We supply robot arms to machine builders, who fit them into bench-top cells for assembly, testing and food preparation. People work beside these cells without a fence. Our customers need a small six-axis collaborative robot arm with a pneumatic tool changer, so that one arm can pick up several tools in a cycle. It must feel what it touches, hold still when power fails, and be quick to repair in the cell.

The arm bolts to a bench, which closes its underside. It works indoors for two shifts a day, among dust and splashes, without touching food. Some tools drive screws or stir, so the last axis has to turn without end while air and electric supply stay connected. We plan 2,000 arms a year. It is a middle-priced product: cost matters, but not at the expense of precision or safety.

| Need | Target or limit |
|---|---|
| Payload, taken at the changer's coupling face | 3 kg, continuous duty |
| Reach from the base axis, tool pointing down | 500 mm |
| Mass with changer | at most 13 kg |
| Speed | base, shoulder and elbow 180°/s; wrists 360°/s |
| Travel | at least ±300°; elbow ±140°; last axis endless |
| Repeatability | ±0.1 mm |
| Force sensing at the tool | 30 N and 10 N m |
| Power failure | holds arm and payload in any pose |
| Safety | ISO 10218-1; stop function to ISO 13849-1, category 3 |
| Supply | 48 V DC, limited to 7 A; 100 W typical |
| Bench fixing | four M6 bolts and two 5 mm pins on a 110 mm circle |
| Space at the bench, without cable and hose | 160 mm circle |
| Tool face | ISO 9409-1-50-4-M6 |
| Tool socket | M8, eight pins; 24 V, 0.6 A |
| Air | 6 mm hose, 6 bar |

# The design

## What 3 kg asks of each axis

I choose 243.65 mm from shoulder to elbow and 213.25 mm from elbow to wrist. The worst pose is straight and level, with wrist 1 tilted so that the coupling face lies farthest out. It is then 457 + √(85² + 132²) = 614 mm from the shoulder axis. The payload asks 3 × 9.81 × 0.614 = 18 N m there. The arm's own weight about doubles that, by estimate.

| Axis | Needed | Gear's mean rating / joint's peak |
|---|---|---|
| Base | 2.5 kg m² × 3.14 rad/s ÷ 0.2 s = 39 N m, briefly | 39 / 56 N m |
| Shoulder | about 38 N m held | 39 / 56 N m |
| Elbow | about 19 N m held | 14 / 28 N m |
| Wrist 1 | about 6 N m held | 8 / 12 N m |
| Wrist 2 | about 5 N m held | 8 / 12 N m |
| Wrist 3 | 0.8 N m of air-seal drag, plus off-centre load | 8 / 12 N m |

At full stretch the shoulder has 18 N m left to accelerate with, or about 7 rad/s².

## A motor in every joint

Moving the elbow's motor and gear to the shoulder would take at most 0.5 kg off the elbow. That saves only 0.5 × 9.81 × 0.244 = 1.2 N m of the shoulder's 38. A belt on a 60 mm pulley would then pull 19 ÷ 0.03 = 630 N along the upper arm. I put a complete drive in each joint instead, in three sizes: 88, 75 and 63 mm across.

A planetary gear with 5 arcminutes of play would let the tool move 0.0015 × 614 = 0.9 mm, against the ±0.1 mm asked. A 101:1 strain wave gear avoids that play. Its crossed roller bearing carries the next link. The large motor gives 0.8 × 101 × 0.7 = 56.6 N m at 70% efficiency.

The elbow's gear is over its mean rating when it holds 3 kg level. The large gear and motor would cure this, but they weigh 0.33 kg more, in a thicker joint, and take some of the shoulder's small margin. The medium size drawn here needs a duty limit, which the brief doesn't allow, so the elbow must get the large one and, as the drawn bend leaves no room for it, a new elbow bend. The shoulder's load then has to be worked out again, and its gear may have to grow too. No change that I call for in this text is in the model that follows, and all of them hold up its release.

Each rotor shaft runs in two ball bearings. The front one and the gear sit in the housing. The rear one sits in a carrier whose pilot is pressed into the housing, so the wave generator stays within 0.02 mm of the gear's axis. An 18-bit encoder on the output resolves 0.015 mm at 614 mm.

## Holding without power

A friction brake that holds by its coil's spring would need a strong coil to open it. I use a spring-lifted pin that catches a four-toothed star on the rotor shaft; a solenoid holds the pin down with 1.2 W. The star is clamped between friction washers and slips in a hard stop, which spares the gear. The large one slips at 2 × 0.10 × 300 N × 12 mm × 101 = 73 N m at the lowest friction, nearly twice the static load. The price is sag: the star can turn up to 90° before it catches, which is 0.9° at the joint and about 10 mm at the tool from the shoulder alone. This can pinch a hand, so shoulder and elbow must get friction brakes after all. Eight teeth would only halve the sag, and at 180°/s leave the pin under 1 ms to rise between them. The wrists would still sag by up to 0.9° over 157 mm, or 2.5 mm each, and can keep their pins only if the buyer accepts that.

## Wires inside, air outside

Power and bus pass through hollow axles with bores of 8, 7 and 6 mm. A 6 mm hose can't share these with the wires, and wider axles would enlarge the rotor shafts' bearings and seals. The hose therefore runs outside, in free loops of 850, 355 and 610 mm.

At wrist 3 a four-way slip ring carries power and bus. The changer turns inside a standing ring with a sealed air channel, which a torque arm on the wrist keeps from turning. A spring locks the tool and air only opens the lock, so a burst hose can't drop it.

Each drive board has a controller and a monitor. Either alone can open the motor's bridges and let the brake engage.

## Feeling the tool

Motor current alone would read contact through gear friction, so it serves only as a cross-check. The tool flange hangs on three spokes, 5 mm wide and 5.5 mm high, with strain gauges. In a hard stop the wrist brake passes up to 23 N m. The worst spoke root takes about 0.24 of it: 5.5 N m ÷ 25 mm³ = 220 MPa, under half the yield of 7075-T6.

Payload and changer weigh 3.48 × 9.81 = 34 N, which alone would use up a range of 30 N. The air seals' drag of 0.8 N m also pushes the changer sideways, as the torque arm holds it by one eye, 56 mm off the axis: 0.8 ÷ 0.056 = 14 N. The tool board's amplifiers are therefore set for 80 N and 16 N m, which covers 34 + 30 + 14 = 78 N, and 1 N for the tool flange, in slow moves. Acting sideways, 59 mm from the spokes, weight and contact add 64 × 0.059 = 3.8 N m to the 10. The drag adds its 0.8, and its push, 47 mm from the spokes, 14 × 0.047 = 0.7: 15.3 N m in all. While the base speeds up to 3.14 rad/s, 3.48 kg × 15.7 rad/s² × 0.63 m adds 34 N across the weight, and 3.48 × 3.14² × 0.63 = 22 N pulls outward: √(34² + 34² + 22²) + 30 + 14 + 1 = 98 N. Sideways, √(34² + 34²) + 30 = 78 N then bring the moment to 78 × 0.059 + 10 + 0.8 + 0.7 = 16.1 N m, so both ranges must be set wider. At 16 N m the worst spoke root bears 0.24 × 16 N m ÷ 25 mm³ = 154 MPa, less than in a hard stop. Such loads recur, though: smooth 7075-T6 bears about 160 MPa for 500 million cycles, and the spoke's outer end has a sharp step. It must be rounded and its fatigue worked out. The price of the range is resolution: the steps are at least 1.6 times as large as with a range of 10 N m.

## One seam, ten times

Links join by a spigot in a bored port, with a dowel for angle and six or eight radial screws. An acetal ring and a rubber band cover the screws. A bolted flange would have to stand outside the slim links.

The upper tube is 66 mm outside and 54 mm inside. A 128 N m hard stop stresses its plain part to only 8 MPa. The 6 mm wall is there for the screw threads.

## Pieces at 2,000 arms a year

| Pieces | Material | Process and what it asks |
|---|---|---|
| Six joint housings | aluminium A380 | die casting; 1.5° draft, 0.6 mm stock on faces, finished walls from 2 mm |
| Elbow bend | aluminium A356 | gravity casting; a sand core forms the curved hollow |
| Foot, tubes, tool flange | aluminium 6061-T6 | turning; round shapes, few milled features |
| Carriers | aluminium 6061-T6 | turning; rear bearing seat and pilot on one axis |
| Output flanges, sensor body | aluminium 7075-T6 | turning; the sensor's spokes are milled |
| Axles, rotor shafts | steel 42CrMo4 | turning, then ground seats and seal tracks |
| Caps, slide rings | PP, acetal | injection moulding |
| Bands | NBR | compression moulding |
| Brake stars; brake plates | spring steel | laser cutting; stamping |
| Torque arm | PA6-GF30 | injection moulding; 1° draft |

Gears, frameless motors, bearings, seals, encoders, solenoids, slip ring and changer are bought.

## Build and repair

Each joint is built and tested on the bench: motor and shaft from the cap side, gear and output flange from the other, then brake, board and encoders. The brake's shim is picked by measurement and its slip is tested both ways. The arm then grows from the foot upward, one seam at a time. Caps, rings, bands, changer and hose come last.

In the cell, three screws open a cap. The encoder hubs have set screws, so they come off and free the board. The absolute ring goes back against a stop and a flat. How quick this is has yet to be timed. The joint's zero is stored on its board, so a copy must be kept for a new one.

## Check against the brief

| Target | Verdict |
|---|---|
| 3 kg, continuous | Missed at the elbow: 19 N m held level against a mean rating of 14. Until its drive is changed, moves must keep the cycle's mean within it. The shoulder's 38 of 39 N m is an estimate with almost no margin, to be tested. Nor is motor heat shown: holding takes up to 38 ÷ 101 = 0.38 N m, and only the 0.8 N m peak is given. The continuous torque has to be worked out |
| 500 mm reach | Met: √(542² + 131²) = 558 mm, tool down |
| 13 kg | About 11.5 kg by estimate as drawn. The elbow's large gear and motor make it 11.8 kg, and their housing, the friction brakes and another changer add more, so the mass has to be added up again |
| Speed | To be tested; base, shoulder and elbow may fall short of 180°/s under full rated torque, and would then need faster windings |
| Travel | Missed at the shoulder: the joint turns ±360°, but the upper arm is 244 mm long with its axis 152 mm up, so the bench stops it. A taller foot wouldn't free it, as the elbow bend would swing into that foot; can the buyer do with less travel there? Missed at wrist 3 with a wired tool: the joint turns without end, but a cable from the tool socket runs into the standing air fitting or stay within one turn. The tool's wires must pass through the changer's turning core, which asks for another changer. The elbow is laid out for ±160° and base, wrist 1 and wrist 2 for ±360°, with hose and wires to be tested at both ends |
| Repeatability | To be tested |
| 30 N, 10 N m | Range just enough at full payload in slow moves: 79 of 80 N and 15.3 of 16 N m. Missed while the base speeds up, at 98 N and 16.1 N m, until the amplifiers are set wider. Resolution to be tested, and all loads to be calibrated |
| Holds without power | Missed at first: sags before the pins catch. The hold after that is to be tested |
| Safety standards | To be tested; two channels are provided, firmware and certification remain |
| 48 V, 7 A, 100 W | Base, shoulder and elbow at full speed with the torques above would take 96 × 3.14 ÷ 0.7 = 430 W of the 336 W allowed, so the controllers must limit their joint power. 100 W to be tested |
| Bench fixing | Met: four 6.6 mm bolt holes and two 5 mm pin holes on 110 mm |
| 160 mm circle | Met: 145 mm over the hose clips |
| Tool face and socket | Met in size: four M6 on 50 mm, 31.5 mm recess, 6 mm pin; M8 with eight pins. 24 V output to be tested |
| Air | Met: 6 mm hose, changer for 6 bar, fitting for 10; leakage to be tested |
| Two shifts a day, dust and splashes | To be tested |
| Middle price | Not costed |

Three weak spots remain. Near the ends of travel the hose bends tightly and twists, so programs that go there every cycle will wear it early. The short wire span through wrist 2 works close to its twist limit and must be set to length within 1 mm. The air seals' drag passes through the force sensor. The controller measures it with the tool turning free and subtracts it, but any drift in between stays in the reading. Before release, hose and wires must outlast such moves on test or be rerouted, and the drift must be measured.

design.py (build123d, millimetres) builds the pieces and their assembly, and ends with product, the parts list, where each made piece names the folder of its shop programs. Part 1 of 3:

FILE: design.py
"""Six-axis collaborative arm, 3 kg payload and 500 mm reach, with a pneumatic tool changer."""
import math
from functools import cache

from build123d import *


# Links
SHOULDER_HEIGHT = 151.9
UPPER_ARM = 243.65
FOREARM = 213.25
SHOULDER_OFFSET = 120
ELBOW_OFFSET = 93
WRIST_OFFSET = 131.05  # J5 beside J1
WRIST_STEP = 85.35
TOOL_FACE = 92.1

HEADING = 126  # of the shoulder's axis, from +x
UPPER_RISE = 83.2
FOREARM_RISE = 11.5
WRIST_RISE = -2
TOOL_LEAN = -2
FOOT_TURN = 7.5

# Seams: a spigot in a port, a dowel in a slot, a ring of countersunk screws, and a slide ring and a band over them
RUNNING_GAP = 0.5
COLLAR = 1
NECK_STEP = 1.7
SPIGOT_PLAY = 0.04
LEAD_IN = 0.5
SCREW_SINK = 0.25
SEAM_TAP = 6  # the tap runs this far past a screw's tip, right through the spigot
SLIDE_WALL, SLIDE_DRAFT = 0.85, 0.15
BAND_WALL, BAND_GRIP = 1.4, 0.6
DOWEL_D, DOWEL_LENGTH, DOWEL_SEAT = 3, 6, 3.5
SEAM_DOWEL_Z, SEAM_SLOT_PLAY, SEAM_SLOT_DEPTH = -3, 0.03, 5
PORT_STEP = 0.25  # the side port is this much slimmer than the barrel

# Castings
WALL = 2.5
BULKHEAD = 4
RIB = 5.5
CORE_DRAFT = 1.5
STOCK = 0.6
LEAD_NOTCH = 8
BEND_STOCK = 1

# Inside of a joint
GEAR_RATIO = 101
FLEXSPLINE_WALL = 0.5
GEAR_LIFT = 0.7  # flexspline and wave generator above the output flange
AXLE_SEAL = 3
AXLE_WALL, AXLE_TAPER, AXLE_FLAT = 1, 4, 0.3
BOND_GAP = 0.05
# Gear (J6), carrier (H6) and rotor bearings (J6, N6) are seated with no bond gap, which keeps the wave generator within 0.02 of the gear's axis
GEAR_PLAY, PILOT_OVER = 0.01, 0.02  # h6, n6
JOURNAL_OVER, SEAT_UNDER, TAIL_UNDER = 0.01, 0.015, 0.005  # k5, N6, K5
LIP_GRIP = 0.35
PRESS_OVER = 0.03  # the press fits of wave generator and axle
HUB_PLAY, HUB_WALL, HUB_HEIGHT = 0.02, 2.5, 2.6
CORD, CORD_GLAND, CORD_GROOVE = 1, 0.75, 1.4  # the static O-ring between circular spline and output flange
DUST_GAP = 0.25
STATOR_RIM = 2
LEAD_LUG, LUG_PLAY = 1, 0.4
CUP_FLOOR = 1  # the output flange's plate reaches this far into its spigot
CARRIER = 8
CARRIER_PILOT, PILOT_STEP, PILOT_LEAD = 3, 0.5, 0.3
PILOT_RIM, WINDING_RELIEF = 1.2, 1
BEARING_SHOULDER = (1.2, 1.5)  # wide, thick
CARRIER_GRIP = 4.7
CARRIER_THREAD = 6.5
CARRIER_DOWEL_PLAY = 0.1
GUIDE_RIDGE, GUIDE_WIDTH, GUIDE_DEPTH, SPOT_FACE = 1.8, 10, 8.8, 8
WAVE_SPRING = 1
FRICTION_WASHER = 1
BRAKE_SPRING, BRAKE_TURNS, BRAKE_WAVES, BRAKE_SPRING_PLAY = 2.4, 3, 3.5, 0.4
BRAKE_PLATE, BRAKE_PLATE_PLAY, SHAFT_FLAT = 0.8, 0.2, 0.45
BRAKE_SHIM = 0.3  # picked from 0.1 to 0.5, so that the spring is within 0.05 of its working height
STAR, STAR_LIFT = 1.5, 0.6
STAR_TEETH = 4
STAR_TOOTH, STAR_CLEAR = 4, 0.8
PIN_D, PIN_LENGTH, PIN_BORE, PIN_ROOM = 7, 8.4, 4, 6.9
PIN_PLAY = 0.04
PIN_VENT = 1.2
PIN_STROKE = 2.2
PIN_ANGLE = 240
SPRING_D, SPRING_WIRE, SPRING_COILS, SPRING_FREE = 3.6, 0.3, 7, 11.5
SPRING_FITTED = PIN_ROOM + GUIDE_DEPTH - PIN_LENGTH
SOLENOID = (10, 12, 11.5)
ROD_D, ARMATURE_D, ARMATURE_Z = 2, 4.5, (3, 8)
COIL_OHMS = 48
BOARD = 1.6
PLATE = 1.6
PLATE_HOLE, PLATE_SLOT = 5, 4
WIRE_GROMMET, GROMMET_LIP = (3, PLATE_HOLE, 8, PLATE), 1.5  # bore, groove, outside, panel
CLIP_D, CLIP_BORE, CLIP_ASIDE = 5.2, 3.3, 6
CLIP_FOOT, CLIP_WIDTH, CLIP_SCREW = 1.2, 4.4, (-2.6, 4)
POST_ANGLES = (60, 180, 300)
POST_FLATS, POST_STUD = 5.5, 6
SHORT_POST, LONG_POST = 8, 12
OPTICAL_ANGLE, MAGNETIC_ANGLE = 300, 180
OPTICAL_READER, MAGNETIC_READER = (4, 5, 2), (4, 8, 10.5)
HEADER_REFS = {"axle power": "J1", "port power": "J2", "axle bus": "J3", "port bus": "J4", "motor": "J5", "tool power": "J7"}
DISC_LIFT, RING_LIFT = 2.8, 6.5  # above the board
DISC, RING, RING_NECK = 0.6, 1, 0.6
READER_GAP = 0.7
KEY_ANGLE = 206  # a hexagon key passes here between solenoid and reader
SLIP_RING_D, SLIP_RING_SCREWS, SLIP_RING_ANGLE, SLIP_RING_STUB = 13.5, 18, 30, 8
SLIP_RING_HOLE, SLIP_RING_FLANGE, SLIP_RING_SHAFT, SLEEVE = 9, 1.4, 4, 5

# Caps
CAP_WALL = 2
CAP_DRAFT = 1.5
CAP_BEAD = (2, 4)  # proud of the housing, above its rim
CAP_SKIRT, SKIRT_PLAY = 1.2, 0.3
CAP_POCKET, POCKET_FLARE, POCKET_BLEND = 6.6, 18, 0.8
CAP_FLOOR = 1.8
GASKET, GASKET_GAP = 3, 2.1
GASKET_WIDTH = 3.2

# Foot
FOOT_D, FOOT_SKIRT, FOOT_BLEND = 128, 19, 40
FOOT_BOLTS, FOOT_BOLT_HOLE, FOOT_PIN, FOOT_PIN_DEPTH = 110, 6.6, 5, 8
FOOT_ROOM = (92, 30)  # across, high
FOOT_BORE = 74
POCKET_FLOOR, POCKET_RADIUS, POCKET_ROOT, POCKET_OPENING = 23, 8, 49.2, 130
CABLE_HEIGHT, CABLE_D, BUSH_D = 9.5, 8, 12
CABLE_HOLE, BUSH_SEAT, BUSH_GRIP = 8.2, 6, 0.2
SADDLE_RADIUS, SADDLE_SCREWS, SADDLE_THREAD = 50.5, 17, 8.5
SADDLE_BORE, SADDLE_LENGTH, SADDLE_WIDTH, SADDLE_SHEET = 7, 24, 7, 1
SADDLE_POCKET = (30, 55.5, CABLE_HEIGHT, 3.5)  # wide, reach from the axis, deep, corner radius
EARTH_ANGLE, EARTH_RADIUS, EARTH_THREAD = 30, 41.5, 7

# Tubes and elbow bend
UPPER_TUBE_D, UPPER_TUBE_BORE, UPPER_FLARES = 66, 54, (16, 5)
FOREARM_TUBE_D, FOREARM_TUBE_BORE, FOREARM_FLARES = 54, 43, (6, 6)
TUBE_RIM, TUBE_BEAD = 2, 1
BEND_RISE = 46

# Tool face: ISO 9409-1-50-4-M6
TOOL_BOLTS, TOOL_RECESS, TOOL_RECESS_DEPTH, TOOL_PIN = 50, 31.5, 6.2, 6
TOOL_THREAD = 11
TOOL_SINK = 7
TOOL_BOARD_D, TOOL_BOARD_SCREWS, TOOL_BOARD_THREAD = 47, 40, 5.5
TOOL_HEADERS = (Vector(0, -7), Vector(0, 7))
TOOL_NETS = ("AI0", "AI1", "DI1", "DI0", "+24V", "DO1", "DO0", "GND")
TOOL_FLAT = 29.5  # from the axis
FRONT_FLAT = (-70, 6, 6)  # angle, height of its middle, width
SOCKET_FLAT = (90, 34, 12)
CHANGER_D, CHANGER_LENGTH = 74, 40
AIR_PORT, FITTING_REACH, FITTING_RISE = 13, 56, 20
HOSE_D = 6
STRAP = 1.5
UPPER_STRAP, FOREARM_STRAP, TOOL_STRAP = (137, 20), (98, 18), (57.5, 12)  # place along the link, width
UPPER_EYE, FOREARM_EYE = (-15, 42, 30, -20), (-55, 32, -40, 0)  # the hose in its strap: angle round the link, reach, slant, lean outward

# The hose's free lengths. The slack that the joints' whole ranges take stands behind the arm
BENCH_RUN, FOOT_BEND, BASE_LOOP, ELBOW_LOOP, WRIST_LOOP, NECK_RUN = 168, 34, 850, 355, 610, 180

# Hose clips on the foot and on the torque arm
HOSE_CLIP_REACH, HOSE_CLIP_WIDTH, HOSE_CLIP_SHEET = 10, 9, 0.8
HOSE_SCREW, HOSE_SCREW_LENGTH, HOSE_SCREW_THREAD = 4, 8, 8
FOOT_CLIPS = ((157, 14, 180), (127, 17, -66))  # the screw's angle round the foot and its height, the clip's turn about it
WRIST_CLIP_RADIUS, WRIST_CLIP_ANGLE, WRIST_CLIP_FACING, WRIST_CLIP_TURN = 54, 150, 195, -163

# The changer's air swivel and its torque arm
SWIVEL_BORE, SWIVEL_LAND, SWIVEL_COLLAR, SWIVEL_PLAY = 65, 63, 4, 0.1
AIR_WAY, AIR_CHANNEL, AIR_THREAD = 2.5, 1, 4.6
STAY_ANGLE, STAY_D, STAY_LENGTH, STAY_LUG = 90, 6, 92, 12
TORQUE_WALL, TORQUE_DRAFT, TORQUE_EYE = 2.5, 1, 16
CLIP_LUG, NUT_WINDOW = (14, 4), (7.2, 4.5)  # width, and height on each side of the arm; width and length
SEAT_ANGLE, SEAT_SPAN, TORQUE_ROOTS = 110, 80, (78, 140)  # in degrees round the barrel
STAY_GROMMET = (STAY_D - 0.4, 9, 13, TORQUE_WALL)  # bore, groove, outside, panel
TORQUE_ARM_Z = TOOL_STRAP[0] + TOOL_STRAP[1] / 2 + 1

# Force and torque sensor. The tool flange hangs on three spokes, whose gauges read 80 N and 16 N m, payload and seal drag included;
# the wrist brake's 23 N m stresses them to 220 MPa, under half of what they bear
FLANGE_THICK, SENSOR_GAP = 15.5, 0.5
SPOKE_ANGLES, SPOKE_WIDTH, SPOKE_HEIGHT, SPOKE_ROOT = (30, 150, 270), 5, 5.5, 2.2
HUB_D, HUB_PILOT, HUB_PILOT_HEIGHT, HUB_SCREWS, HUB_THREAD, HUB_DOWEL = 24, 8, 3, 16, 6, 9
WINDOW_D, EAR_D, TOOL_ROOM = 49, 7, 50
SENSOR_Z = FLANGE_THICK + SENSOR_GAP
SPOKE_TOP = SENSOR_Z + SPOKE_HEIGHT
TOOL_LEDGE = SPOKE_TOP + 4
EAR_ANGLES = [angle + 60 for angle in SPOKE_ANGLES]
HUB_SCREW_ANGLES = range(0, 360, 60)
SEAL_CIRCLE, SEAL_GROOVE = 57, 4
GAUGE, GAUGE_LEADS, GAUGE_HEADER, GAUGE_NOTCH = (10, 4, 0.4), 21.5, 14.5, 8
GAUGE_REFS, GAUGE_OHMS = ("J3", "J4", "J5"), 1000

PITCH = {1.6: 0.35, 2: 0.4, 2.5: 0.45, 3: 0.5, 4: 0.7, 6: 1}
CLEARANCE = {1.6: 1.8, 2: 2.2, 2.5: 2.9, 3: 3.4, 4: 4.5, 6: 6.6}
CAP_HEAD = {1.6: 3, 2: 3.8, 2.5: 4.5, 3: 5.5, 4: 7, 6: 10}
HEX_KEY = {1.6: 1.5, 2: 1.5, 2.5: 2, 3: 2.5, 4: 3, 6: 5}
TORX = {3: 2.8}  # T10, ISO 10664


def tan(angle):
    return math.tan(math.radians(angle))


def polar(radius, angle, z=0):
    return Vector(radius * math.cos(math.radians(angle)), radius * math.sin(math.radians(angle)), z)


class Size:
    """One size of joint. Its axis is z, with the output below; the side port looks along +x from the origin."""

    def __init__(self, name, **sizes):
        self.name = name
        vars(self).update(sizes)
        self.r = self.d / 2
        self.neck_r = self.r - NECK_STEP
        self.out = self.end + RUNNING_GAP + COLLAR
        self.spline_z = -self.out + self.flange
        self.race_z = self.spline_z + self.spline_t
        self.gear_z = self.race_z + self.race_t + self.brim_t
        self.spring_z = self.gear_z + 1
        self.front_bearing_z = self.spring_z + WAVE_SPRING
        self.boss_z = self.spring_z + self.bearing_t
        self.seal_boss = min(self.bearing_d / 2 + WALL, self.pitch_d / 2 - 1)
        self.stack_top = self.stack_z + self.stack
        self.seat_z = self.stack_top + self.winding + 3.5
        self.carrier_top = self.seat_z + CARRIER
        self.rear_bearing_z = self.seat_z - CARRIER_PILOT
        self.register_d, self.register_z = self.stator_d + 2 * PILOT_STEP, self.rear_bearing_z - 0.5
        self.star_z = self.carrier_top + GUIDE_RIDGE + STAR_LIFT
        self.brake_spring_z = self.star_z - FRICTION_WASHER - BRAKE_PLATE - BRAKE_SPRING
        self.brake_plates = (self.brake_spring_z - BRAKE_PLATE, self.brake_spring_z + BRAKE_SPRING, self.star_z + STAR + FRICTION_WASHER)
        self.circlip_z = self.brake_plates[0] - self.circlip
        self.upper_circlip_z = self.brake_plates[-1] + BRAKE_PLATE + BRAKE_SHIM
        self.flats = self.shaft - 2 * SHAFT_FLAT
        self.board_z = self.carrier_top + SHORT_POST
        self.board_top = self.board_z + BOARD
        self.plate_z = self.board_top + LONG_POST
        self.post_top = self.plate_z + PLATE + SHORT_POST
        self.pin_z = self.carrier_top + GUIDE_RIDGE - PIN_LENGTH
        self.guide_z = self.carrier_top + GUIDE_RIDGE - GUIDE_DEPTH
        self.axle_z = -self.out - CUP_FLOOR
        self.axle_top = self.board_top + RING_LIFT + HUB_HEIGHT + RING
        self.journal, self.tail_seat, self.tail_t = self.axle_bearing
        self.tail_bearing_z = self.board_top + DISC_LIFT - self.tail_t
        self.axle_seat, self.axle_bore, self.shaft_bore = self.axle - 2, self.journal - 2 * AXLE_WALL, self.tail_seat - 1
        self.race_seal_d, self.race_seal_t = self.race_d + 2, self.seal_t - 1
        self.race_seal_top = self.race_z + 1 + self.race_seal_t
        self.hub_top = self.gear_z - self.seal_t - 1
        self.nose = self.axle + 4
        self.seal_d = self.shaft + 6
        self.pin_r = self.shaft / 2 + 11
        self.disc_r = self.shaft / 2 + 5
        self.optical_r, self.magnetic_r = self.disc_r - 1, self.disc_r + READER_GAP + MAGNETIC_READER[0] / 2
        self.board_r = self.r - 3.6
        self.board_flat = self.r - 9


# The preload spring is (waves, sheet, newtons), the brake's (strip, free height, newtons), the axle's bearing (bore, outside, width).
# The first two lines of each size are its outside
LARGE = Size("Large", d=88, end=54.5, top=58, rim=30, slope=20, cap_edge=10, blend=6,
             neck=10.5, spigot=77, seam_screw=4, seam_screw_length=10, screws=8,
             gear=17, pitch_d=43, gear_d=80, gear_bolts=74, race_d=64, spline_d=60, spline_bolts=54, screw=3,
             flange=5, spline_t=6.5, race_t=16, brim_t=3, gear_screws=12, gear_screw_length=25, output_screws=16, output_screw_length=18,
             stator_d=60, stator_bore=43, rotor_bore=33, slots=18, stack_z=-14, stack=16, winding=4.5,
             shaft=20, bearing_d=32, bearing_t=7, seal_t=4, axle=14, axle_bearing=(10, 15, 4), cord_bore=46,
             circlip=1.2, washer_d=28, shim_d=28, brake_spring=(0.55, 4.3, 300), preload=(4, 0.5, 120), brake="Brake",
             post_r=36, plate_r=18.5, socket_r=28.5, socket_row=(-8.5, 3, 11.5))
MEDIUM = Size("Medium", d=75, end=43, top=53, rim=26, slope=20, cap_edge=9, blend=5,
              neck=8.5, spigot=66, seam_screw=3, seam_screw_length=8, screws=8,
              gear=14, pitch_d=35.5, gear_d=70, gear_bolts=64, race_d=54, spline_d=50, spline_bolts=44, screw=3,
              flange=4, spline_t=6, race_t=13, brim_t=2.5, gear_screws=8, gear_screw_length=20, output_screws=8, output_screw_length=16,
              stator_d=50, stator_bore=35, rotor_bore=26, slots=18, stack_z=-10, stack=12, winding=4,
              shaft=17, bearing_d=26, bearing_t=5, seal_t=3, axle=12, axle_bearing=(9, 14, 4.5), cord_bore=37,
              circlip=1, washer_d=24, shim_d=24, brake_spring=(0.45, 3.9, 180), preload=(4, 0.4, 75), brake="Brake",
              post_r=29, plate_r=16, socket_r=22.5, socket_row=(-8.5, 2, 9.5))
SMALL = Size("Small", d=63, end=41, top=47, rim=27, slope=12, cap_edge=7, blend=4,
             neck=8.5, spigot=54, seam_screw=3, seam_screw_length=8, screws=6,
             gear=11, pitch_d=28, gear_d=57, gear_bolts=51.5, race_d=44, spline_d=42, spline_bolts=36, screw=2.5,
             flange=3.5, spline_t=5, race_t=9.5, brim_t=2, gear_screws=6, gear_screw_length=16, output_screws=6, output_screw_length=14,
             stator_d=40, stator_bore=25.5, rotor_bore=17, slots=12, stack_z=-12.5, stack=10, winding=3,
             shaft=15, bearing_d=24, bearing_t=5, seal_t=3, axle=10, axle_bearing=(8, 12, 3.5), cord_bore=29.5,
             circlip=1, washer_d=22, shim_d=21, brake_spring=(0.3, 3.8, 70), preload=(4, 0.3, 45), brake="Wrist brake",
             post_r=24, plate_r=13, socket_r=18, socket_row=(-8, 1, 8.5))

# From a joint's axis to the face of its side port
LARGE_PORT = SHOULDER_OFFSET - LARGE.out
MEDIUM_PORT = 50
SMALL_PORT = WRIST_STEP - SMALL.out
LONG_PORT = WRIST_OFFSET - SHOULDER_OFFSET + ELBOW_OFFSET - SMALL.out
FOOT_HEIGHT = SHOULDER_HEIGHT - LARGE.out
BEND_REACH = ELBOW_OFFSET - MEDIUM.out - MEDIUM.neck
UPPER_TUBE_LENGTH = UPPER_ARM - LARGE_PORT - MEDIUM_PORT
FOREARM_TUBE_LENGTH = FOREARM - BEND_RISE - SMALL.neck - SMALL_PORT
TOOL_LENGTH = TOOL_FACE - SMALL.out

ON_FLOOR = (Align.CENTER, Align.CENTER, Align.MIN)
FLIP = Rot(180, 0, 0)


# Shared features

def section(*points):
    """Half section of a round piece. A point is (r, z), (r, z, chamfer) or (r, z, 0, fillet)."""
    with BuildSketch(Plane.XZ) as sketch:
        with BuildLine():
            Polyline(*[p[:2] for p in points], close=True)
        make_face()
        for r, z, *edge in points:
            corner = sketch.vertices().sort_by_distance((r, z, 0))[0]
            if len(edge) == 1:
                chamfer(corner, edge[0])
            elif edge:
                fillet(corner, edge[1])
    return sketch.sketch


def ring_section(bore, outside, z0, z1):
    return section((bore / 2, z0), (outside / 2, z0), (outside / 2, z1), (bore / 2, z1))


def drill_depth(d, thread_depth):
    return thread_depth + 3 * PITCH[d]


def tapped(d, depth):
    """A blind tapped hole that runs down from z = 0."""
    core, floor = (d - PITCH[d]) / 2, -drill_depth(d, depth)
    with BuildPart() as hole:
        revolve(section((0, 0), (d / 2, 0), (d / 2, -depth), (core, -depth), (core, floor), (0, floor - core * tan(20))), Axis.Z)
    return hole.part


def screw_angles(j):
    return [(k + 0.5) * 360 / j.screws for k in range(j.screws)]


def gear_angles(j):
    return [(k + 0.5) * 360 / j.gear_screws for k in range(j.gear_screws)]


def output_angles(j):
    return [k * 360 / j.output_screws for k in range(j.output_screws)]


def carrier_angles(j):
    a = max(angle for angle in gear_angles(j) if angle <= 45)
    return [a, 180 - a, 180 + a, 360 - a]


def carrier_dowel_angle(j):
    return min(angle for angle in gear_angles(j) if angle >= 90)


def around(radius, angles, z=0):
    return [Pos(polar(radius, a, z)) for a in angles]


def radial(radius, angle, z):
    """A place on a round wall, with z pointing out of it."""
    return Location(Plane(polar(radius, angle, z), x_dir=(0, 0, 1), z_dir=polar(1, angle)))


def seam_screws(j):
    """The screw heads of a seam. A seam's origin is the middle of the port's face, and its z points out of the port."""
    return [radial(j.neck_r - SCREW_SINK, a, 0.25 - j.neck / 2) for a in screw_angles(j)]


def seam_dowel(j):
    """The dowel stands out of the spigot, opposite the slide ring's split"""
    return radial(j.spigot / 2 - DOWEL_SEAT, 180, SEAM_DOWEL_Z)


def side_seam(port):
    return Location(Plane((port, 0, 0), x_dir=(0, 0, 1), z_dir=(1, 0, 0)))


def countersinks(j):
    head, hole = 1.12 * j.seam_screw, CLEARANCE[j.seam_screw] / 2
    with BuildPart() as sink:
        revolve(section((0, 0.5), (head + 0.5, 0.5), (hole, hole - head), (hole, -5), (0, -5)), Axis.Z)
    return [place * sink.part for place in seam_screws(j)]


def spigot_cuts(j):
    with BuildPart() as thread:
        revolve(ring_section(0, j.seam_screw, -j.seam_screw_length - SEAM_TAP, 0), Axis.Z)
    with BuildPart() as seat:
        Cylinder(DOWEL_D / 2, DOWEL_LENGTH, align=ON_FLOOR)
    return [seam_dowel(j) * seat.part, *[place * thread.part for place in seam_screws(j)]]


def dowel_slot(j):
    with BuildPart() as slot:
        with Locations((-j.spigot / 2, 0)):
            Box(2 * (j.r - j.spigot / 2), DOWEL_D + SEAM_SLOT_PLAY, 2 * SEAM_SLOT_DEPTH)
    return slot.part


def port_cut(j):
    """What the machine takes off a cast port: its face, neck, H7 bore and the dowel's slot."""
    bore = j.spigot / 2
    with BuildPart() as cut:
        revolve(section((0, 3), (j.r + 4, 3), (j.r + 4, -j.neck), (j.neck_r, -j.neck), (j.neck_r, 0),
                        (bore, 0, LEAD_IN), (bore, -j.neck - 1), (0, -j.neck - 1)), Axis.Z)
        add(dowel_slot(j))
    return cut.part


def rim_plane(j, lift=0):
    """The sloping end of a housing, under its cap."""
    return Plane((0, 0, j.rim + lift), x_dir=(1, 0, tan(j.slope)), z_dir=(-tan(j.slope), 0, 1))


def gear_thread(j):
    return j.gear_screw_length - (j.race_t - 1 + j.brim_t) + 1


# Housings

@cache
def housing_skin(j, port):
    """Barrel and side port, blended, with stock on both machined ends."""
    with BuildPart() as skin:
        Cylinder(j.r, 4 * j.r, rotation=(0, 0, 180))
        with BuildSketch(Plane(side_seam(0))):
            Circle(j.r - PORT_STEP)
        extrude(amount=port + STOCK)
        fillet(skin.edges().filter_by(GeomType.BSPLINE), j.blend)
        split(bisect_by=rim_plane(j), keep=Keep.BOTTOM)
        split(bisect_by=Plane.XY.offset(-j.end - STOCK))
    return skin.part


def barrel_bore(j, z):
    return j.r - WALL - (j.r + 3 - z) * tan(CORE_DRAFT)


@cache
def motor_room(j):
    """The hollow behind the bulkhead, round the stator's sleeve and its ribs"""
    lean, floor, top = tan(CORE_DRAFT), j.gear_z + BULKHEAD, j.r + 6
    seat, shoulder, boss = j.seat_z + STOCK, j.stack_z + STOCK, j.boss_z
    sleeve, bore, bearing = j.stator_d / 2 + WALL, j.stator_d / 2 - 0.3, j.bearing_d / 2 - 0.4
    well = j.stator_d / 2 - 1.2
    with BuildPart() as room:
        revolve(section((0, top), (barrel_bore(j, top), top), (barrel_bore(j, floor), floor),
                        (sleeve + (seat - floor) * lean, floor, 0, 1), (sleeve, seat), (bore, seat),
                        (bore - (seat - shoulder) * lean, shoulder), (well, shoulder), (well - (shoulder - floor) * lean, floor, 0, 0.8),
                        (bearing + 3.4, floor), (bearing + 2.4, boss), (bearing, boss),
                        (bearing - 0.3, j.spring_z + STOCK), (0, j.spring_z + STOCK)), Axis.Z)
        for angle in gear_angles(j):
            with BuildSketch(Plane(polar(sleeve - 1, angle), x_dir=polar(1, angle + 90), z_dir=polar(1, angle))):
                root = RIB / 2 + (seat - floor + 1) * lean
                Polygon((-root, floor - 1), (root, floor - 1), (RIB / 2, seat), (-RIB / 2, seat), align=None)
            extrude(amount=j.r - sleeve + 1, mode=Mode.SUBTRACT)
        # Notch for the motor's leads
        with BuildSketch(Plane.YZ.offset(bore - 2)):
            half = LEAD_NOTCH / 2
            Polygon((-half, j.stack_top), (half, j.stack_top), (half + 0.5, seat + 1), (-half - 0.5, seat + 1), align=None)
        extrude(amount=WALL + 3.5)
    return room.part


@cache
def gear_room(j):
    """The hollow in front of the bulkhead, round the lip seal's boss"""
    mouth, roof, boss = -j.end - STOCK, j.gear_z - STOCK, j.gear_z - j.seal_t - STOCK
    bore, seal = j.gear_d / 2 - 0.3, j.seal_d / 2
    with BuildPart() as room:
        revolve(section((0, mouth), (bore, mouth), (bore - (roof - mouth) * tan(CORE_DRAFT), roof, 0, 1),
                        (j.seal_boss + 0.7, roof, 0, 1), (j.seal_boss + 0.4, boss), (seal - 0.5, boss),
                        (seal - 0.8, j.spring_z + STOCK), (0, j.spring_z + STOCK)), Axis.Z)
    return room.part


@cache
def port_room(j, port):
    """The hollow of the side port, up to the motor room and the wall round the gear and its screws"""
    floor, top = j.gear_z + drill_depth(j.screw, gear_thread(j)) + 2, j.r + 6
    with BuildPart() as room:
        with BuildSketch(Plane(side_seam(port + STOCK))):
            Circle(j.spigot / 2 - 0.3)
        extrude(amount=-port - STOCK, taper=CORE_DRAFT)
        revolve(section((0, top), (-barrel_bore(j, top), top), (-barrel_bore(j, floor), floor),
                        (-j.r, floor - 1.5), (-j.r, -j.end), (0, -j.end)), Axis.Z, mode=Mode.SUBTRACT)
    return room.part


def make_housing(j, port):
    seal, stator, bearing = j.seal_d / 2, (j.stator_d + BOND_GAP) / 2, j.bearing_d / 2
    boss = j.gear_z - j.seal_t
    with BuildPart() as housing:
        add(housing_skin(j, port))
        for room in (port_room(j, port), motor_room(j), gear_room(j)):
            add(room, mode=Mode.SUBTRACT)
        # Output end: face, the gear's J6 seat and the lip seal's bore
        revolve(section((0, -j.end - 2), (j.r + 1, -j.end - 2), (j.r + 1, -j.end), (j.gear_d / 2, -j.end, LEAD_IN),
                        (j.gear_d / 2, j.gear_z), (j.seal_boss, j.gear_z), (j.seal_boss, boss), (seal, boss, LEAD_IN),
                        (seal, j.gear_z + 2), (0, j.gear_z + 2)), Axis.Z, mode=Mode.SUBTRACT)
        # Cap end: the front bearing's J6 seat, the stator's bonding bore, and the carrier's H6 register and face
        rim, boss_top, register = barrel_bore(j, j.seat_z) - 0.3, j.boss_z, j.register_d / 2
        revolve(section((0, j.spring_z), (bearing, j.spring_z), (bearing, boss_top - LEAD_IN), (bearing + 1, boss_top + LEAD_IN),
                        (bearing + 1, j.stack_z), (stator, j.stack_z), (stator, j.register_z, PILOT_LEAD), (register, j.register_z),
                        (register, j.seat_z, PILOT_LEAD), (rim, j.seat_z), (rim, j.seat_z + 2), (0, j.seat_z + 2)), Axis.Z, mode=Mode.SUBTRACT)
        with Locations(*[p * FLIP for p in around(j.gear_bolts / 2, gear_angles(j), j.gear_z)]):
            add(tapped(j.screw, gear_thread(j)), mode=Mode.SUBTRACT)
        with Locations(*around(j.post_r, carrier_angles(j), j.seat_z)):
            add(tapped(j.screw, CARRIER_THREAD), mode=Mode.SUBTRACT)
        with Locations(polar(j.post_r, carrier_dowel_angle(j), j.seat_z)):
            Hole(DOWEL_D / 2, DOWEL_SEAT)
        with Locations(side_seam(port)):
            add(port_cut(j), mode=Mode.SUBTRACT)
            add(countersinks(j), mode=Mode.SUBTRACT)
    return housing.part


# Caps and seals

def cap_slots(j, width, z, taper):
    """Three prisms over the posts that flare out through the cap's edge."""
    root = polar(width / 2, 90 + POCKET_FLARE)
    mouth = root + polar(16, POCKET_FLARE)
    with BuildSketch() as flare:
        with BuildLine():
            ThreePointArc(root, (-width / 2, 0), (root.X, -root.Y))
            Polyline(root, mouth, (mouth.X, -mouth.Y), (root.X, -root.Y))
        make_face()
    with BuildPart() as slots:
        with BuildSketch(Plane.XY.offset(z)):
            with PolarLocations(j.post_r, 3, POST_ANGLES[0]):
                add(flare.sketch)
        extrude(amount=j.top - z + 1, taper=taper)
    return slots.part


def cap_dome(j, wall):
    low = j.rim - (j.r + 3) * tan(j.slope) - 3
    side = lambda z: j.r - wall - (z - j.rim) * tan(CAP_DRAFT)
    return section((0, low), (side(low), low), (side(j.top - wall), j.top - wall, 0, j.cap_edge - wall), (0, j.top - wall))


def skirt_plane(j):
    """The cap's lower edge: it laps over the housing, except at the side port."""
    rise = tan(j.slope) + (CAP_SKIRT + SKIRT_PLAY) / j.r
    return Plane((0, 0, j.rim - CAP_SKIRT), x_dir=(1, 0, rise), z_dir=(-rise, 0, 1))


def rim_ellipse(j, over):
    return (j.r + over) / math.cos(math.radians(j.slope)), j.r + over


@cache
def cap_skin(j):
    proud, high = CAP_BEAD
    with BuildPart() as skin:
        with BuildSketch():
            Circle(j.r + proud + j.rim * tan(CAP_DRAFT))
        extrude(amount=j.top, taper=CAP_DRAFT)
        split(bisect_by=rim_plane(j, high), keep=Keep.BOTTOM)
        fillet(skin.faces().filter_by(GeomType.PLANE).sort_by(Axis.Z)[-1].edges(), 1.3)
        revolve(cap_dome(j, 0), Axis.Z)
        split(bisect_by=skirt_plane(j))
        floor = j.post_top + CAP_FLOOR
        add(cap_slots(j, CAP_POCKET, floor, -6), mode=Mode.SUBTRACT)
        walls = [face for face in skin.faces() if face.geom_type != GeomType.PLANE and face.bounding_box().min.Z > floor - 0.1]
        edges = [edge for wall in walls for edge in wall.edges() if edge.center().Z > floor + 0.1]
        fillet([edge for edge in edges if edges.count(edge) == 1], POCKET_BLEND)
    return skin.part


@cache
def cap_room(j):
    """The inside of a cap, with the gasket's seat and three screw holes."""
    with BuildPart() as room:
        revolve(cap_dome(j, CAP_WALL), Axis.Z)
        for lift, play in ((-3 * CAP_SKIRT, SKIRT_PLAY + 0.15), (GASKET_GAP, SKIRT_PLAY)):
            with BuildSketch(rim_plane(j, lift)):
                Ellipse(*rim_ellipse(j, play))
        loft()
        add(cap_slots(j, CAP_POCKET + 2.6, j.post_top, -6), mode=Mode.SUBTRACT)
        with Locations(*around(j.post_r, POST_ANGLES, j.post_top)):
            Cone(CLEARANCE[3] / 2 + 0.05, CLEARANCE[3] / 2, CAP_FLOOR, align=ON_FLOOR)
    return room.part


def make_cap(j):
    with BuildPart() as cap:
        add(cap_skin(j))
        add(cap_room(j), mode=Mode.SUBTRACT)
    return cap.part


def gasket_ellipses(j):
    return [rim_ellipse(j, over) for over in (0.1, 0.1 - GASKET_WIDTH)]


def make_cap_gasket(j):
    outside, inside = gasket_ellipses(j)
    with BuildPart() as gasket:
        with BuildSketch():
            Ellipse(*outside)
            Ellipse(*inside, mode=Mode.SUBTRACT)
        extrude(amount=GASKET)
    return gasket.part


SLIDE_LIP = COLLAR + RUNNING_GAP - 0.3
SLIDE_SPLIT = 2


def make_slide_ring(j):
    """Split ring over a seam's screws; its lip runs beside the turning housing."""
    inside, outside = j.neck_r, band_bore(j) / 2
    with BuildPart() as ring:
        revolve(section((inside + SLIDE_DRAFT, 0.1 - j.neck), (outside, 0.1 - j.neck), (outside + SLIDE_DRAFT, 0), (j.r - 0.1, 0),
                        (j.r - 0.1, SLIDE_LIP), (inside, SLIDE_LIP)), Axis.Z)
        with Locations((j.r, 0)):
            Box(8, SLIDE_SPLIT, 4 * j.neck, mode=Mode.SUBTRACT)
    return ring.part


def band_bore(j):
    return 2 * (j.neck_r + SLIDE_WALL + SLIDE_DRAFT)


def make_band(j):
    """Drawn as moulded: the slide ring that it grips stretches it by 1.2 to 1.5 across, over twice what the moulding strays."""
    with BuildPart() as band:
        revolve(ring_section(band_bore(j) - 2 * BAND_GRIP, band_bore(j) + 2 * BAND_WALL, -j.neck, 0), Axis.Z)
    return band.part


# Turned pieces of a joint

def output_flange_section(j):
    spigot, tip, seat = (j.spigot - SPIGOT_PLAY) / 2, -j.out - j.neck, j.axle_seat / 2
    cup, boss, lip = j.r - 2 - j.seam_screw_length, j.gear_d / 2 - DUST_GAP, j.spline_z + 1.5
    return section((seat, j.axle_z), (cup, j.axle_z), (cup, tip, 0.3), (spigot, tip, LEAD_IN), (spigot, -j.out),
                   (j.neck_r - 0.1, -j.out), (j.neck_r - 0.1, -j.out + COLLAR), (boss, -j.out + COLLAR), (boss, lip, LEAD_IN),
                   (j.spline_d / 2, lip, LEAD_IN), (j.spline_d / 2, j.spline_z), (seat, j.spline_z, 0.3))


def make_output_flange(j):
    with BuildPart() as flange:
        revolve(output_flange_section(j), Axis.Z)
        with Locations(*[p * FLIP for p in around(j.spline_bolts / 2, output_angles(j), j.axle_z)]):
            Hole(CLEARANCE[j.screw] / 2)
        with Locations((0, 0, -j.out)):
            add(spigot_cuts(j), mode=Mode.SUBTRACT)
    return flange.part


def axle_rounds(j):
    """What is ground, as diameter, from and to: the press seat, the seal's hardened track and the bearing's journal."""
    return [(j.axle_seat + PRESS_OVER, j.axle_z, j.spline_z), (j.axle, j.spline_z, j.spline_z + AXLE_SEAL),
            (j.journal, j.tail_bearing_z - 1, j.axle_top)]


def axle_section(j, grind=0):
    (seat, low, shoulder), (track, _, taper), (journal, step, top) = [(d / 2 + grind, a, b) for d, a, b in axle_rounds(j)]
    bore, waist = j.axle_bore / 2, j.journal / 2 + 0.5
    mouth = (j.axle_seat - j.axle_bore) / 2 - 0.5
    return section((bore, low, 0, mouth), (seat, low, 0.3 + grind), (seat, shoulder), (track, shoulder), (track, taper),
                   (waist, taper + AXLE_TAPER), (waist, step - 2), (journal, step), (journal, top, 0.3 + grind), (bore, top, 0.3))


def make_axle(j):
    """The hollow axle is pressed into the output flange up to its shoulder, and runs in a ball bearing in the rotor shaft's tail.
    Its tapers lead the seal's lip on, its rounded mouth spares the wires, and its flat clocks the absolute encoder's ring."""
    with BuildPart() as axle:
        revolve(axle_section(j), Axis.Z)
        with Locations((j.journal / 2 - AXLE_FLAT, 0, j.board_top + RING_LIFT)):
            Box(1, j.journal, HUB_HEIGHT + RING, align=(Align.MIN, Align.CENTER, Align.MIN), mode=Mode.SUBTRACT)
    return axle.part


def rotor_shaft_section(j, grind=0):
    """grind: stock on the journals and on the seats at both ends."""
    bore, nose, journal = j.shaft_bore / 2, (j.nose + PRESS_OVER) / 2 + grind, (j.shaft + JOURNAL_OVER) / 2 + grind
    seat, tail, tail_seat = (j.rotor_bore - BOND_GAP) / 2, j.nose / 2 + grind, (j.tail_seat - TAIL_UNDER) / 2 - grind
    shoulder, collar, front = j.shaft / 2 + 1.2, j.rotor_bore / 2 + 1.2, j.front_bearing_z + j.bearing_t
    low, disc = j.spline_z + GEAR_LIFT + AXLE_SEAL + 0.3, j.board_top + DISC_LIFT
    top = disc + DISC + HUB_HEIGHT
    rear = [(seat, j.rear_bearing_z, 0.3)] if seat < shoulder else [
        (seat, j.stack_top + 1, LEAD_IN), (shoulder, j.stack_top + 1), (shoulder, j.rear_bearing_z)]
    return section((bore, low), (nose, low, 0.4), (nose, j.hub_top), (journal, j.hub_top, 0.25), (journal, front),
                   (shoulder, front), (shoulder, j.stack_z - 1), (collar, j.stack_z - 1), (collar, j.stack_z), (seat, j.stack_z),
                   *rear, (journal, j.rear_bearing_z), (journal, disc, 0.25), (tail, disc), (tail, top, 0.4),
                   (tail_seat, top, 0.3 + grind), (tail_seat, j.tail_bearing_z), (bore, j.tail_bearing_z))


def circlip_groove(j):
    """DIN 471"""
    return {15: 14.3, 17: 16.2, 20: 19}[j.shaft]


def circlip_slots(j):
    return [(j.circlip_z, j.circlip_z + j.circlip + 0.1), (j.upper_circlip_z - 0.1, j.upper_circlip_z + j.circlip)]


def make_rotor_shaft(j):
    """Two flats behind the rear bearing drive the brake's plates."""
    with BuildPart() as shaft:
        revolve(rotor_shaft_section(j), Axis.Z)
        for slot in circlip_slots(j):
            revolve(ring_section(circlip_groove(j), j.shaft + 1, *slot), Axis.Z, mode=Mode.SUBTRACT)
        with BuildSketch(Plane.XY.offset(j.circlip_z + j.circlip)):
            with PolarLocations(j.flats / 2, 2):
                Rectangle(1, j.shaft, align=(Align.MIN, Align.CENTER))
        extrude(amount=j.top, mode=Mode.SUBTRACT)
    return shaft.part


def carrier_section(j):
    outside, pilot, seat = j.r - 4, (j.register_d + PILOT_OVER) / 2, (j.bearing_d - SEAT_UNDER) / 2
    floor, back, ridge = j.rear_bearing_z + j.bearing_t, j.carrier_top, j.carrier_top + GUIDE_RIDGE
    near, far = j.pin_r - GUIDE_WIDTH / 2, j.pin_r + GUIDE_WIDTH / 2
    tip, relief, (wide, thick) = j.rear_bearing_z, j.rear_bearing_z + WINDING_RELIEF, BEARING_SHOULDER
    shoulder, room = j.bearing_d / 2 - wide, j.washer_d / 2 + STAR_CLEAR
    step = [(room, floor + thick), (shoulder, floor + thick)] if room > shoulder + 0.1 else []
    return section((seat, relief, PILOT_LEAD), (pilot - PILOT_RIM, relief), (pilot - PILOT_RIM, tip), (pilot, tip, PILOT_LEAD), (pilot, j.seat_z),
                   (outside, j.seat_z, 0.3), (outside, back, 0.3), (far, back), (far, ridge, 0.3), (near, ridge, 0.3), (near, back),
                   (room, back, 0.3), *step, (shoulder, floor), (seat, floor))


def spot_face_angles(j):
    """Where posts, screws and dowel reach into the carrier's ridge."""
    crowded = j.post_r - SPOT_FACE / 2 < j.pin_r + GUIDE_WIDTH / 2
    return sorted([*POST_ANGLES, *carrier_angles(j), carrier_dowel_angle(j)]) if crowded else []


def make_carrier(j):
    """Centres the rear bearing, which is pressed in, by a pilot without play, and carries the posts.
    Its ridge guides the brake pin, in a reamed and vented bore, right up to the star."""
    with BuildPart() as carrier:
        revolve(carrier_section(j), Axis.Z)
        for place in around(j.post_r, spot_face_angles(j), j.carrier_top):
            with Locations(place):
                Cylinder(SPOT_FACE / 2, GUIDE_RIDGE, align=ON_FLOOR, mode=Mode.SUBTRACT)
        with Locations(*around(j.post_r, carrier_angles(j), j.carrier_top)):
            CounterBoreHole(CLEARANCE[j.screw] / 2, CAP_HEAD[j.screw] / 2 + 0.25, CARRIER - CARRIER_GRIP)
        with Locations(*around(j.post_r, POST_ANGLES, j.carrier_top)):
            Hole(3 / 2)
        with Locations(polar(j.post_r, carrier_dowel_angle(j), j.carrier_top)):
            Hole((DOWEL_D + CARRIER_DOWEL_PLAY) / 2)
        with Locations(polar(j.pin_r, PIN_ANGLE, j.carrier_top + GUIDE_RIDGE)):
            CounterBoreHole(PIN_VENT / 2, PIN_D / 2, GUIDE_DEPTH)
    return carrier.part


# Brake. On the rotor shaft lie circlip, plate, wave spring, plate, friction washer, star, friction washer, plate, shim and circlip.

def star_outline(j):
    root, tip = j.shaft / 2 + 5, j.pin_r - ROD_D / 2 - STAR_CLEAR
    with BuildSketch() as star:
        with PolarLocations(tip / 2 + 1, STAR_TEETH):
            Rectangle(tip, STAR_TOOTH)
        Circle(tip, mode=Mode.INTERSECT)
        Circle(root)
        fillet([v for v in star.vertices() if abs(v.Y) > 0.1], 0.8)
        Circle(j.shaft / 2 + 0.15, mode=Mode.SUBTRACT)
    return star.sketch


def make_brake_star(j):
    with BuildPart() as star:
        extrude(star_outline(j), STAR)
    return star.part


def brake_plate_outline(j):
    with BuildSketch() as bore:
        Circle((j.shaft + BRAKE_PLATE_PLAY) / 2)
        Rectangle(j.flats + BRAKE_PLATE_PLAY, j.washer_d, mode=Mode.INTERSECT)
    with BuildSketch() as plate:
        Circle(j.washer_d / 2)
        add(bore.sketch, mode=Mode.SUBTRACT)
    return plate.sketch


def make_brake_plate(j):
    """It turns with the shaft and backs the spring or a friction washer all round, so nothing slips on the spring or a circlip."""
    with BuildPart() as plate:
        extrude(brake_plate_outline(j), BRAKE_PLATE)
    return plate.part

def make_brake_pin():
    """A closed cup over its spring. The plunger only presses on its top, so the carrier alone takes the star's blow."""
    r = (PIN_D - PIN_PLAY) / 2
    with BuildPart() as pin:
        revolve(section((PIN_BORE / 2, 0), (r, 0, LEAD_IN), (r, PIN_LENGTH, 0.3), (0, PIN_LENGTH), (0, PIN_ROOM), (PIN_BORE / 2, PIN_ROOM)), Axis.Z)
    return pin.part


def make_brake_spring():
    with BuildPart() as spring:
        revolve(ring_section(SPRING_D - 2 * SPRING_WIRE, SPRING_D, 0, SPRING_FITTED), Axis.Z)
    return spring.part


# Rear plates and boards

def plate_outline(j, hole=PLATE_HOLE):
    """A disc on three arms that shields the encoders; by its slot it comes off the wires without unplugging them."""
    with BuildSketch() as plate:
        Circle(j.plate_r)
        with PolarLocations(j.post_r / 2, 3, POST_ANGLES[0]):
            SlotCenterToCenter(j.post_r, 7.5)
        fillet([v for v in plate.vertices() if abs(math.hypot(v.X, v.Y) - j.plate_r) < 0.01 and abs(v.Y) > 0.1], 1.5)
        with PolarLocations(j.post_r, 3, POST_ANGLES[0]):
            Circle(CLEARANCE[3] / 2, mode=Mode.SUBTRACT)
        Circle(hole / 2, mode=Mode.SUBTRACT)
        if hole == PLATE_HOLE:
            with PolarLocations(j.plate_r, 1, PIN_ANGLE):
                Rectangle(2 * j.plate_r, PLATE_SLOT, mode=Mode.SUBTRACT)
    return plate.sketch


def make_rear_plate(j):
    with BuildPart() as plate:
        extrude(plate_outline(j), PLATE)
    return plate.part


def make_slip_ring_plate():
    with BuildPart() as plate:
        extrude(plate_outline(SMALL, SLIP_RING_HOLE), PLATE)
        with PolarLocations(SLIP_RING_SCREWS / 2, 2, SLIP_RING_ANGLE):
            Hole(1.6 / 2)
    return plate.part


def board_hole(j):
    return j.shaft + 2


def headers(j):
    """Middle and turn of each header on a drive board: three toward the side port, two for the wires from the axle, and at the wrist a fused one for the slip ring."""
    reach = {"motor": j.socket_r, "port power": j.socket_r, "port bus": j.board_flat - 7.5}
    row = {name: (Vector(x, y), 90) for (name, x), y in zip(reach.items(), j.socket_row)}
    ring = [("axle power", 1.5, 102), ("axle bus", 1.5, 134)] + [("tool power", 4, 158)] * (j is SMALL)
    return {**row, **{name: (polar(j.socket_r + out, a), a + 90) for name, out, a in ring}}


def clip_place(j):
    return Pos(j.board_flat, CLIP_ASIDE, j.board_top)


def clip_screw(j, lift=0):
    return clip_place(j) * Pos(*CLIP_SCREW, lift)


def drive_board_outline(j):
    with BuildSketch() as outline:
        Circle(j.board_r)
        split(bisect_by=Plane.YZ.offset(j.board_flat), keep=Keep.BOTTOM)
    return outline.sketch


def make_drive_board(j):
    with BuildPart() as board:
        with BuildSketch():
            add(drive_board_outline(j))
            Circle(board_hole(j) / 2, mode=Mode.SUBTRACT)
            with Locations(*around(j.post_r, POST_ANGLES)):
                Circle(3.2 / 2, mode=Mode.SUBTRACT)
            with Locations(polar(j.pin_r, PIN_ANGLE)):
                Circle(ROD_D / 2 + 0.5, mode=Mode.SUBTRACT)
            with Locations(clip_screw(j, -j.board_top)):
                Circle(CLEARANCE[2] / 2, mode=Mode.SUBTRACT)
        extrude(amount=BOARD)
    return board.part


def tool_board_outline():
    """Three notches pass the gauges' leads."""
    with BuildSketch() as outline:
        Circle(TOOL_BOARD_D / 2)
        with Locations(*around(TOOL_BOARD_D / 2, SPOKE_ANGLES)):
            Circle(GAUGE_NOTCH / 2, mode=Mode.SUBTRACT)
    return outline.sketch


def make_tool_board():
    with BuildPart() as board:
        extrude(tool_board_outline(), BOARD)
        with Locations(*around(TOOL_BOARD_SCREWS / 2, EAR_ANGLES)):
            Hole(2.7 / 2)
    return board.part


# Foot, tubes, elbow bend, tool flange and force sensor

FOOT_BOLT_ANGLES = TOOL_BOLT_ANGLES = (45, 135, 225, 315)
SADDLE = Pos(0, -SADDLE_RADIUS, SADDLE_POCKET[2]) * FLIP
SADDLE_HOLES = [SADDLE * p for p in around(SADDLE_SCREWS / 2, (0, 180))]
FOOT_CLIP_HOLES = [radial(FOOT_D / 2, angle, z) * Rot(0, 0, turn) for angle, z, turn in FOOT_CLIPS]


def foot_section():
    j, (room, roof), top = LARGE, FOOT_ROOM, FOOT_HEIGHT
    return section((room / 2, 0, LEAD_IN), (FOOT_D / 2, 0, LEAD_IN), (FOOT_D / 2, FOOT_SKIRT, 0, FOOT_BLEND), (j.r, top - j.neck),
                   (j.neck_r, top - j.neck), (j.neck_r, top, 0.3), (j.spigot / 2, top, LEAD_IN), (j.spigot / 2, top - j.neck - 1),
                   (FOOT_BORE / 2, top - j.neck - 1), (FOOT_BORE / 2, roof, LEAD_IN), (room / 2, roof))


def pocket_corners():
    """The vee over a foot bolt, opening along +x: one end, the apex and the other end."""
    half = POCKET_OPENING / 2
    apex = Vector(POCKET_ROOT + POCKET_RADIUS - POCKET_RADIUS / math.sin(math.radians(half)), 0)
    return [apex + polar(36, half), apex, apex + polar(36, -half)]


def make_foot():
    with BuildSketch() as vee:
        with BuildLine():
            Polyline(*pocket_corners(), (FOOT_D, 0), close=True)
        make_face()
        fillet(vee.vertices().sort_by(Axis.X)[0], POCKET_RADIUS)
    with BuildPart() as foot:
        revolve(foot_section(), Axis.Z)
        for angle in FOOT_BOLT_ANGLES:
            extrude(Pos(0, 0, POCKET_FLOOR) * Rot(0, 0, angle) * vee.sketch, FOOT_HEIGHT, dir=(0, 0, 1), mode=Mode.SUBTRACT)
        with Locations(*around(FOOT_BOLTS / 2, FOOT_BOLT_ANGLES)):
            Hole(FOOT_BOLT_HOLE / 2)
        with PolarLocations(FOOT_BOLTS / 2, 2):
            Hole(FOOT_PIN / 2, FOOT_PIN_DEPTH)
        with Locations(radial(FOOT_D / 2, -90, CABLE_HEIGHT)):
            CounterBoreHole(CABLE_HOLE / 2, BUSH_D / 2, BUSH_SEAT, FOOT_D / 4)
        # Pocket for the saddle that clamps the main cable
        wide, reach, deep, corner = SADDLE_POCKET
        with BuildSketch():
            RectangleRounded(wide, reach, corner, align=(Align.CENTER, Align.MAX))
        extrude(amount=deep, mode=Mode.SUBTRACT)
        with Locations(*SADDLE_HOLES):
            add(tapped(3, SADDLE_THREAD), mode=Mode.SUBTRACT)
        with Locations(Pos(polar(EARTH_RADIUS, EARTH_ANGLE, FOOT_ROOM[1])) * FLIP):
            add(tapped(3, EARTH_THREAD), mode=Mode.SUBTRACT)
        with Locations(*FOOT_CLIP_HOLES):
            add(tapped(HOSE_SCREW, HOSE_SCREW_THREAD), mode=Mode.SUBTRACT)
        with Locations((0, 0, FOOT_HEIGHT)):
            add([*countersinks(LARGE), dowel_slot(LARGE)], mode=Mode.SUBTRACT)
    return foot.part


def tube_section(low, high, length, d, bore, flares):
    """A tube that flares to a spigot at each end; z = 0 and z = length are the faces of the two ports."""
    def end(j, flare):
        spigot, rim, step = (j.spigot - SPIGOT_PLAY) / 2, j.r - PORT_STEP, COLLAR + RUNNING_GAP
        return [(bore / 2, -j.neck, LEAD_IN), (spigot, -j.neck, LEAD_IN), (spigot, 0), (j.neck_r - 0.1, 0), (j.neck_r - 0.1, step),
                (rim, step, 0, TUBE_BEAD), (rim, step + TUBE_RIM), (d / 2, step + TUBE_RIM + flare, 0, 6)]
    return section(*end(low, flares[0]), *[(r, length - z, *edge) for r, z, *edge in reversed(end(high, flares[1]))])


UPPER_TUBE = (LARGE, MEDIUM, UPPER_TUBE_LENGTH, UPPER_TUBE_D, UPPER_TUBE_BORE, UPPER_FLARES)
FOREARM_TUBE = (SMALL, SMALL, FOREARM_TUBE_LENGTH, FOREARM_TUBE_D, FOREARM_TUBE_BORE, FOREARM_FLARES)


def make_tube(low, high, length, *shape):
    with BuildPart() as tube:
        revolve(tube_section(low, high, length, *shape), Axis.Z)
        add(spigot_cuts(low), mode=Mode.SUBTRACT)
        with Locations(Pos(0, 0, length) * FLIP):
            add(spigot_cuts(high), mode=Mode.SUBTRACT)
    return tube.part


BEND_SEAMS = ((MEDIUM, side_seam(BEND_REACH + MEDIUM.neck)), (SMALL, Pos(0, 0, BEND_RISE + SMALL.neck) * Rot(0, 0, 180)))


def bend_body(first, last):
    """A quarter turn from the elbow's axis (x) to the forearm's (z), tapering from one radius to the other."""
    steps = 8
    with BuildPart() as body:
        for k in range(steps + 1):
            turn = polar(1, 90 * k / steps)
            middle = (BEND_REACH * (1 - turn.Y), 0, BEND_RISE * (1 - turn.X))
            with BuildSketch(Plane(middle, x_dir=(0, 1, 0), z_dir=(-turn.X, 0, turn.Y))):
                Circle(first + (last - first) * k / steps)
        loft()
    return body.part


@cache
def bend_skin():
    with BuildPart() as skin:
        add(bend_body(MEDIUM.r - PORT_STEP, SMALL.r - PORT_STEP))
        for j, seam in BEND_SEAMS:
            with Locations(seam * Pos(0, 0, -j.neck)):
                Cylinder(j.neck_r + BEND_STOCK, j.neck + BEND_STOCK, align=ON_FLOOR)
    return skin.part


@cache
def bend_room(past=BEND_STOCK):
    with BuildPart() as room:
        add(bend_body(*[j.spigot / 2 - BEND_STOCK + 0.5 for j, _ in BEND_SEAMS]))
        for j, seam in BEND_SEAMS:
            with Locations(seam * Pos(0, 0, -j.neck)):
                Cylinder(j.spigot / 2 - BEND_STOCK, j.neck + past, align=ON_FLOOR)
    return room.part


def make_elbow_bend():
    with BuildPart() as bend:
        add(bend_skin())
        add(bend_room(), mode=Mode.SUBTRACT)
        for j, seam in BEND_SEAMS:
            with Locations(seam):
                add(port_cut(j), mode=Mode.SUBTRACT)
                add(countersinks(j), mode=Mode.SUBTRACT)
    return bend.part


def tool_flange_section():
    r, hub, pilot, top = SMALL.r, HUB_D / 2, (HUB_PILOT - SPIGOT_PLAY) / 2, SENSOR_Z + HUB_PILOT_HEIGHT
    return section((0, TOOL_RECESS_DEPTH), (TOOL_RECESS / 2, TOOL_RECESS_DEPTH), (TOOL_RECESS / 2, 0, LEAD_IN), (r, 0, LEAD_IN),
                   (r, FLANGE_THICK, 0.2), (hub, FLANGE_THICK), (hub, SENSOR_Z), (pilot, SENSOR_Z), (pilot, top, LEAD_IN), (0, top))


def side_flat(angle, z, width):
    with BuildPart() as flat:
        with Locations(radial(TOOL_FLAT, angle, z)):
            Box(width, SMALL.d, 5, align=ON_FLOOR)
    return flat.part


def make_tool_flange():
    """Only its boss touches the sensor, so every load on the tool goes through the spokes."""
    with BuildPart() as flange:
        revolve(tool_flange_section(), Axis.Z)
        with Locations(*[p * FLIP for p in around(TOOL_BOLTS / 2, TOOL_BOLT_ANGLES)]):
            add(tapped(6, TOOL_THREAD), mode=Mode.SUBTRACT)
        with Locations(Pos(0, TOOL_BOLTS / 2) * FLIP):
            Hole(TOOL_PIN / 2, TOOL_RECESS_DEPTH)
        with Locations(*around(TOOL_BOLTS / 2, (*TOOL_BOLT_ANGLES, 90))):
            Cone(TOOL_SINK / 2, 0, TOOL_SINK / 2, align=ON_FLOOR, mode=Mode.SUBTRACT)
        add(side_flat(*FRONT_FLAT), mode=Mode.SUBTRACT)
        with Locations(*around(HUB_SCREWS / 2, HUB_SCREW_ANGLES, SENSOR_Z)):
            add(tapped(3, HUB_THREAD), mode=Mode.SUBTRACT)
        with Locations((0, HUB_DOWEL, SENSOR_Z)):
            Hole(DOWEL_D / 2, DOWEL_SEAT)
    return flange.part


def sensor_body_section():
    j, top, bore, well = SMALL, TOOL_LENGTH, HUB_PILOT / 2, (TOOL_BOARD_SCREWS - EAR_D) / 2 - 0.5
    return section((bore, SENSOR_Z, LEAD_IN), (j.r, SENSOR_Z, 0.2), (j.r, top - j.neck, 0.3), (j.neck_r, top - j.neck), (j.neck_r, top, 0.3),
                   (j.spigot / 2, top, LEAD_IN), (j.spigot / 2, top - j.neck - 1), (TOOL_ROOM / 2, top - j.neck - 1), (TOOL_ROOM / 2, TOOL_LEDGE),
                   (well, TOOL_LEDGE), (well, SPOKE_TOP), (bore, SPOKE_TOP))


def sensor_windows():
    """What is cut out of the sensor's floor round hub, spokes and the board's three ears."""
    with BuildSketch() as windows:
        Circle(WINDOW_D / 2)
        Circle(HUB_D / 2, mode=Mode.SUBTRACT)
        with PolarLocations(WINDOW_D / 2, len(SPOKE_ANGLES)):
            Rectangle(WINDOW_D, SPOKE_WIDTH, mode=Mode.SUBTRACT)
        with PolarLocations(TOOL_BOARD_SCREWS / 2 + EAR_D, len(EAR_ANGLES), EAR_ANGLES[0] - SPOKE_ANGLES[0]):
            SlotCenterToCenter(2 * EAR_D, EAR_D, mode=Mode.SUBTRACT)
        fillet([v for v in windows.vertices() if round(2 * math.hypot(v.X, v.Y), 2) in (HUB_D, WINDOW_D)], SPOKE_ROOT)
    return Rot(0, 0, SPOKE_ANGLES[0]) * windows.sketch


def make_sensor_body():
    """A cup whose floor is the sensor's spring. Board and socket sit on the wall's side of the spokes, so their leads carry no load past the gauges."""
    with BuildPart() as body:
        revolve(sensor_body_section(), Axis.Z)
        revolve(ring_section(SEAL_CIRCLE - SEAL_GROOVE, SEAL_CIRCLE + SEAL_GROOVE, FLANGE_THICK, FLANGE_THICK + GASKET_GAP), Axis.Z, mode=Mode.SUBTRACT)
        extrude(sensor_windows(), TOOL_LEDGE, dir=(0, 0, 1), mode=Mode.SUBTRACT)
        # The gauges' faces
        with BuildSketch(Plane.XY.offset(SPOKE_TOP)):
            with PolarLocations(WINDOW_D / 2, len(SPOKE_ANGLES), SPOKE_ANGLES[0]):
                Rectangle(WINDOW_D - HUB_D, 3 * SPOKE_WIDTH)
            Circle(WINDOW_D / 2, mode=Mode.INTERSECT)
        extrude(amount=TOOL_LEDGE - SPOKE_TOP, mode=Mode.SUBTRACT)
        with Locations(*around(HUB_SCREWS / 2, HUB_SCREW_ANGLES, SPOKE_TOP)):
            Hole(CLEARANCE[3] / 2)
        with Locations((0, HUB_DOWEL, SPOKE_TOP)):
            Hole((DOWEL_D + CARRIER_DOWEL_PLAY) / 2)
        with Locations(*around(TOOL_BOARD_SCREWS / 2, EAR_ANGLES, TOOL_LEDGE)):
            add(tapped(2.5, TOOL_BOARD_THREAD), mode=Mode.SUBTRACT)
        add(side_flat(*SOCKET_FLAT), mode=Mode.SUBTRACT)
        with Locations(radial(TOOL_FLAT, *SOCKET_FLAT[:2])):
            Hole(8 / 2, 8)
        with Locations((0, 0, TOOL_LENGTH)):
            add([*countersinks(SMALL), dowel_slot(SMALL)], mode=Mode.SUBTRACT)
    return body.part


def make_sensor_gasket():
    """Closed-cell foam shuts the gap, and is too soft to carry load past the spokes."""
    return make_ring(SEAL_CIRCLE - GASKET_WIDTH, SEAL_CIRCLE + GASKET_WIDTH, GASKET)


# Bought: strain wave gear with its crossed roller bearing

def raceway(j, gap):
    r, middle = j.race_d / 2 + gap, j.race_z + j.race_t / 2
    return [(r, middle - 1.5), (r + 1.5, middle), (r, middle + 1.5)]
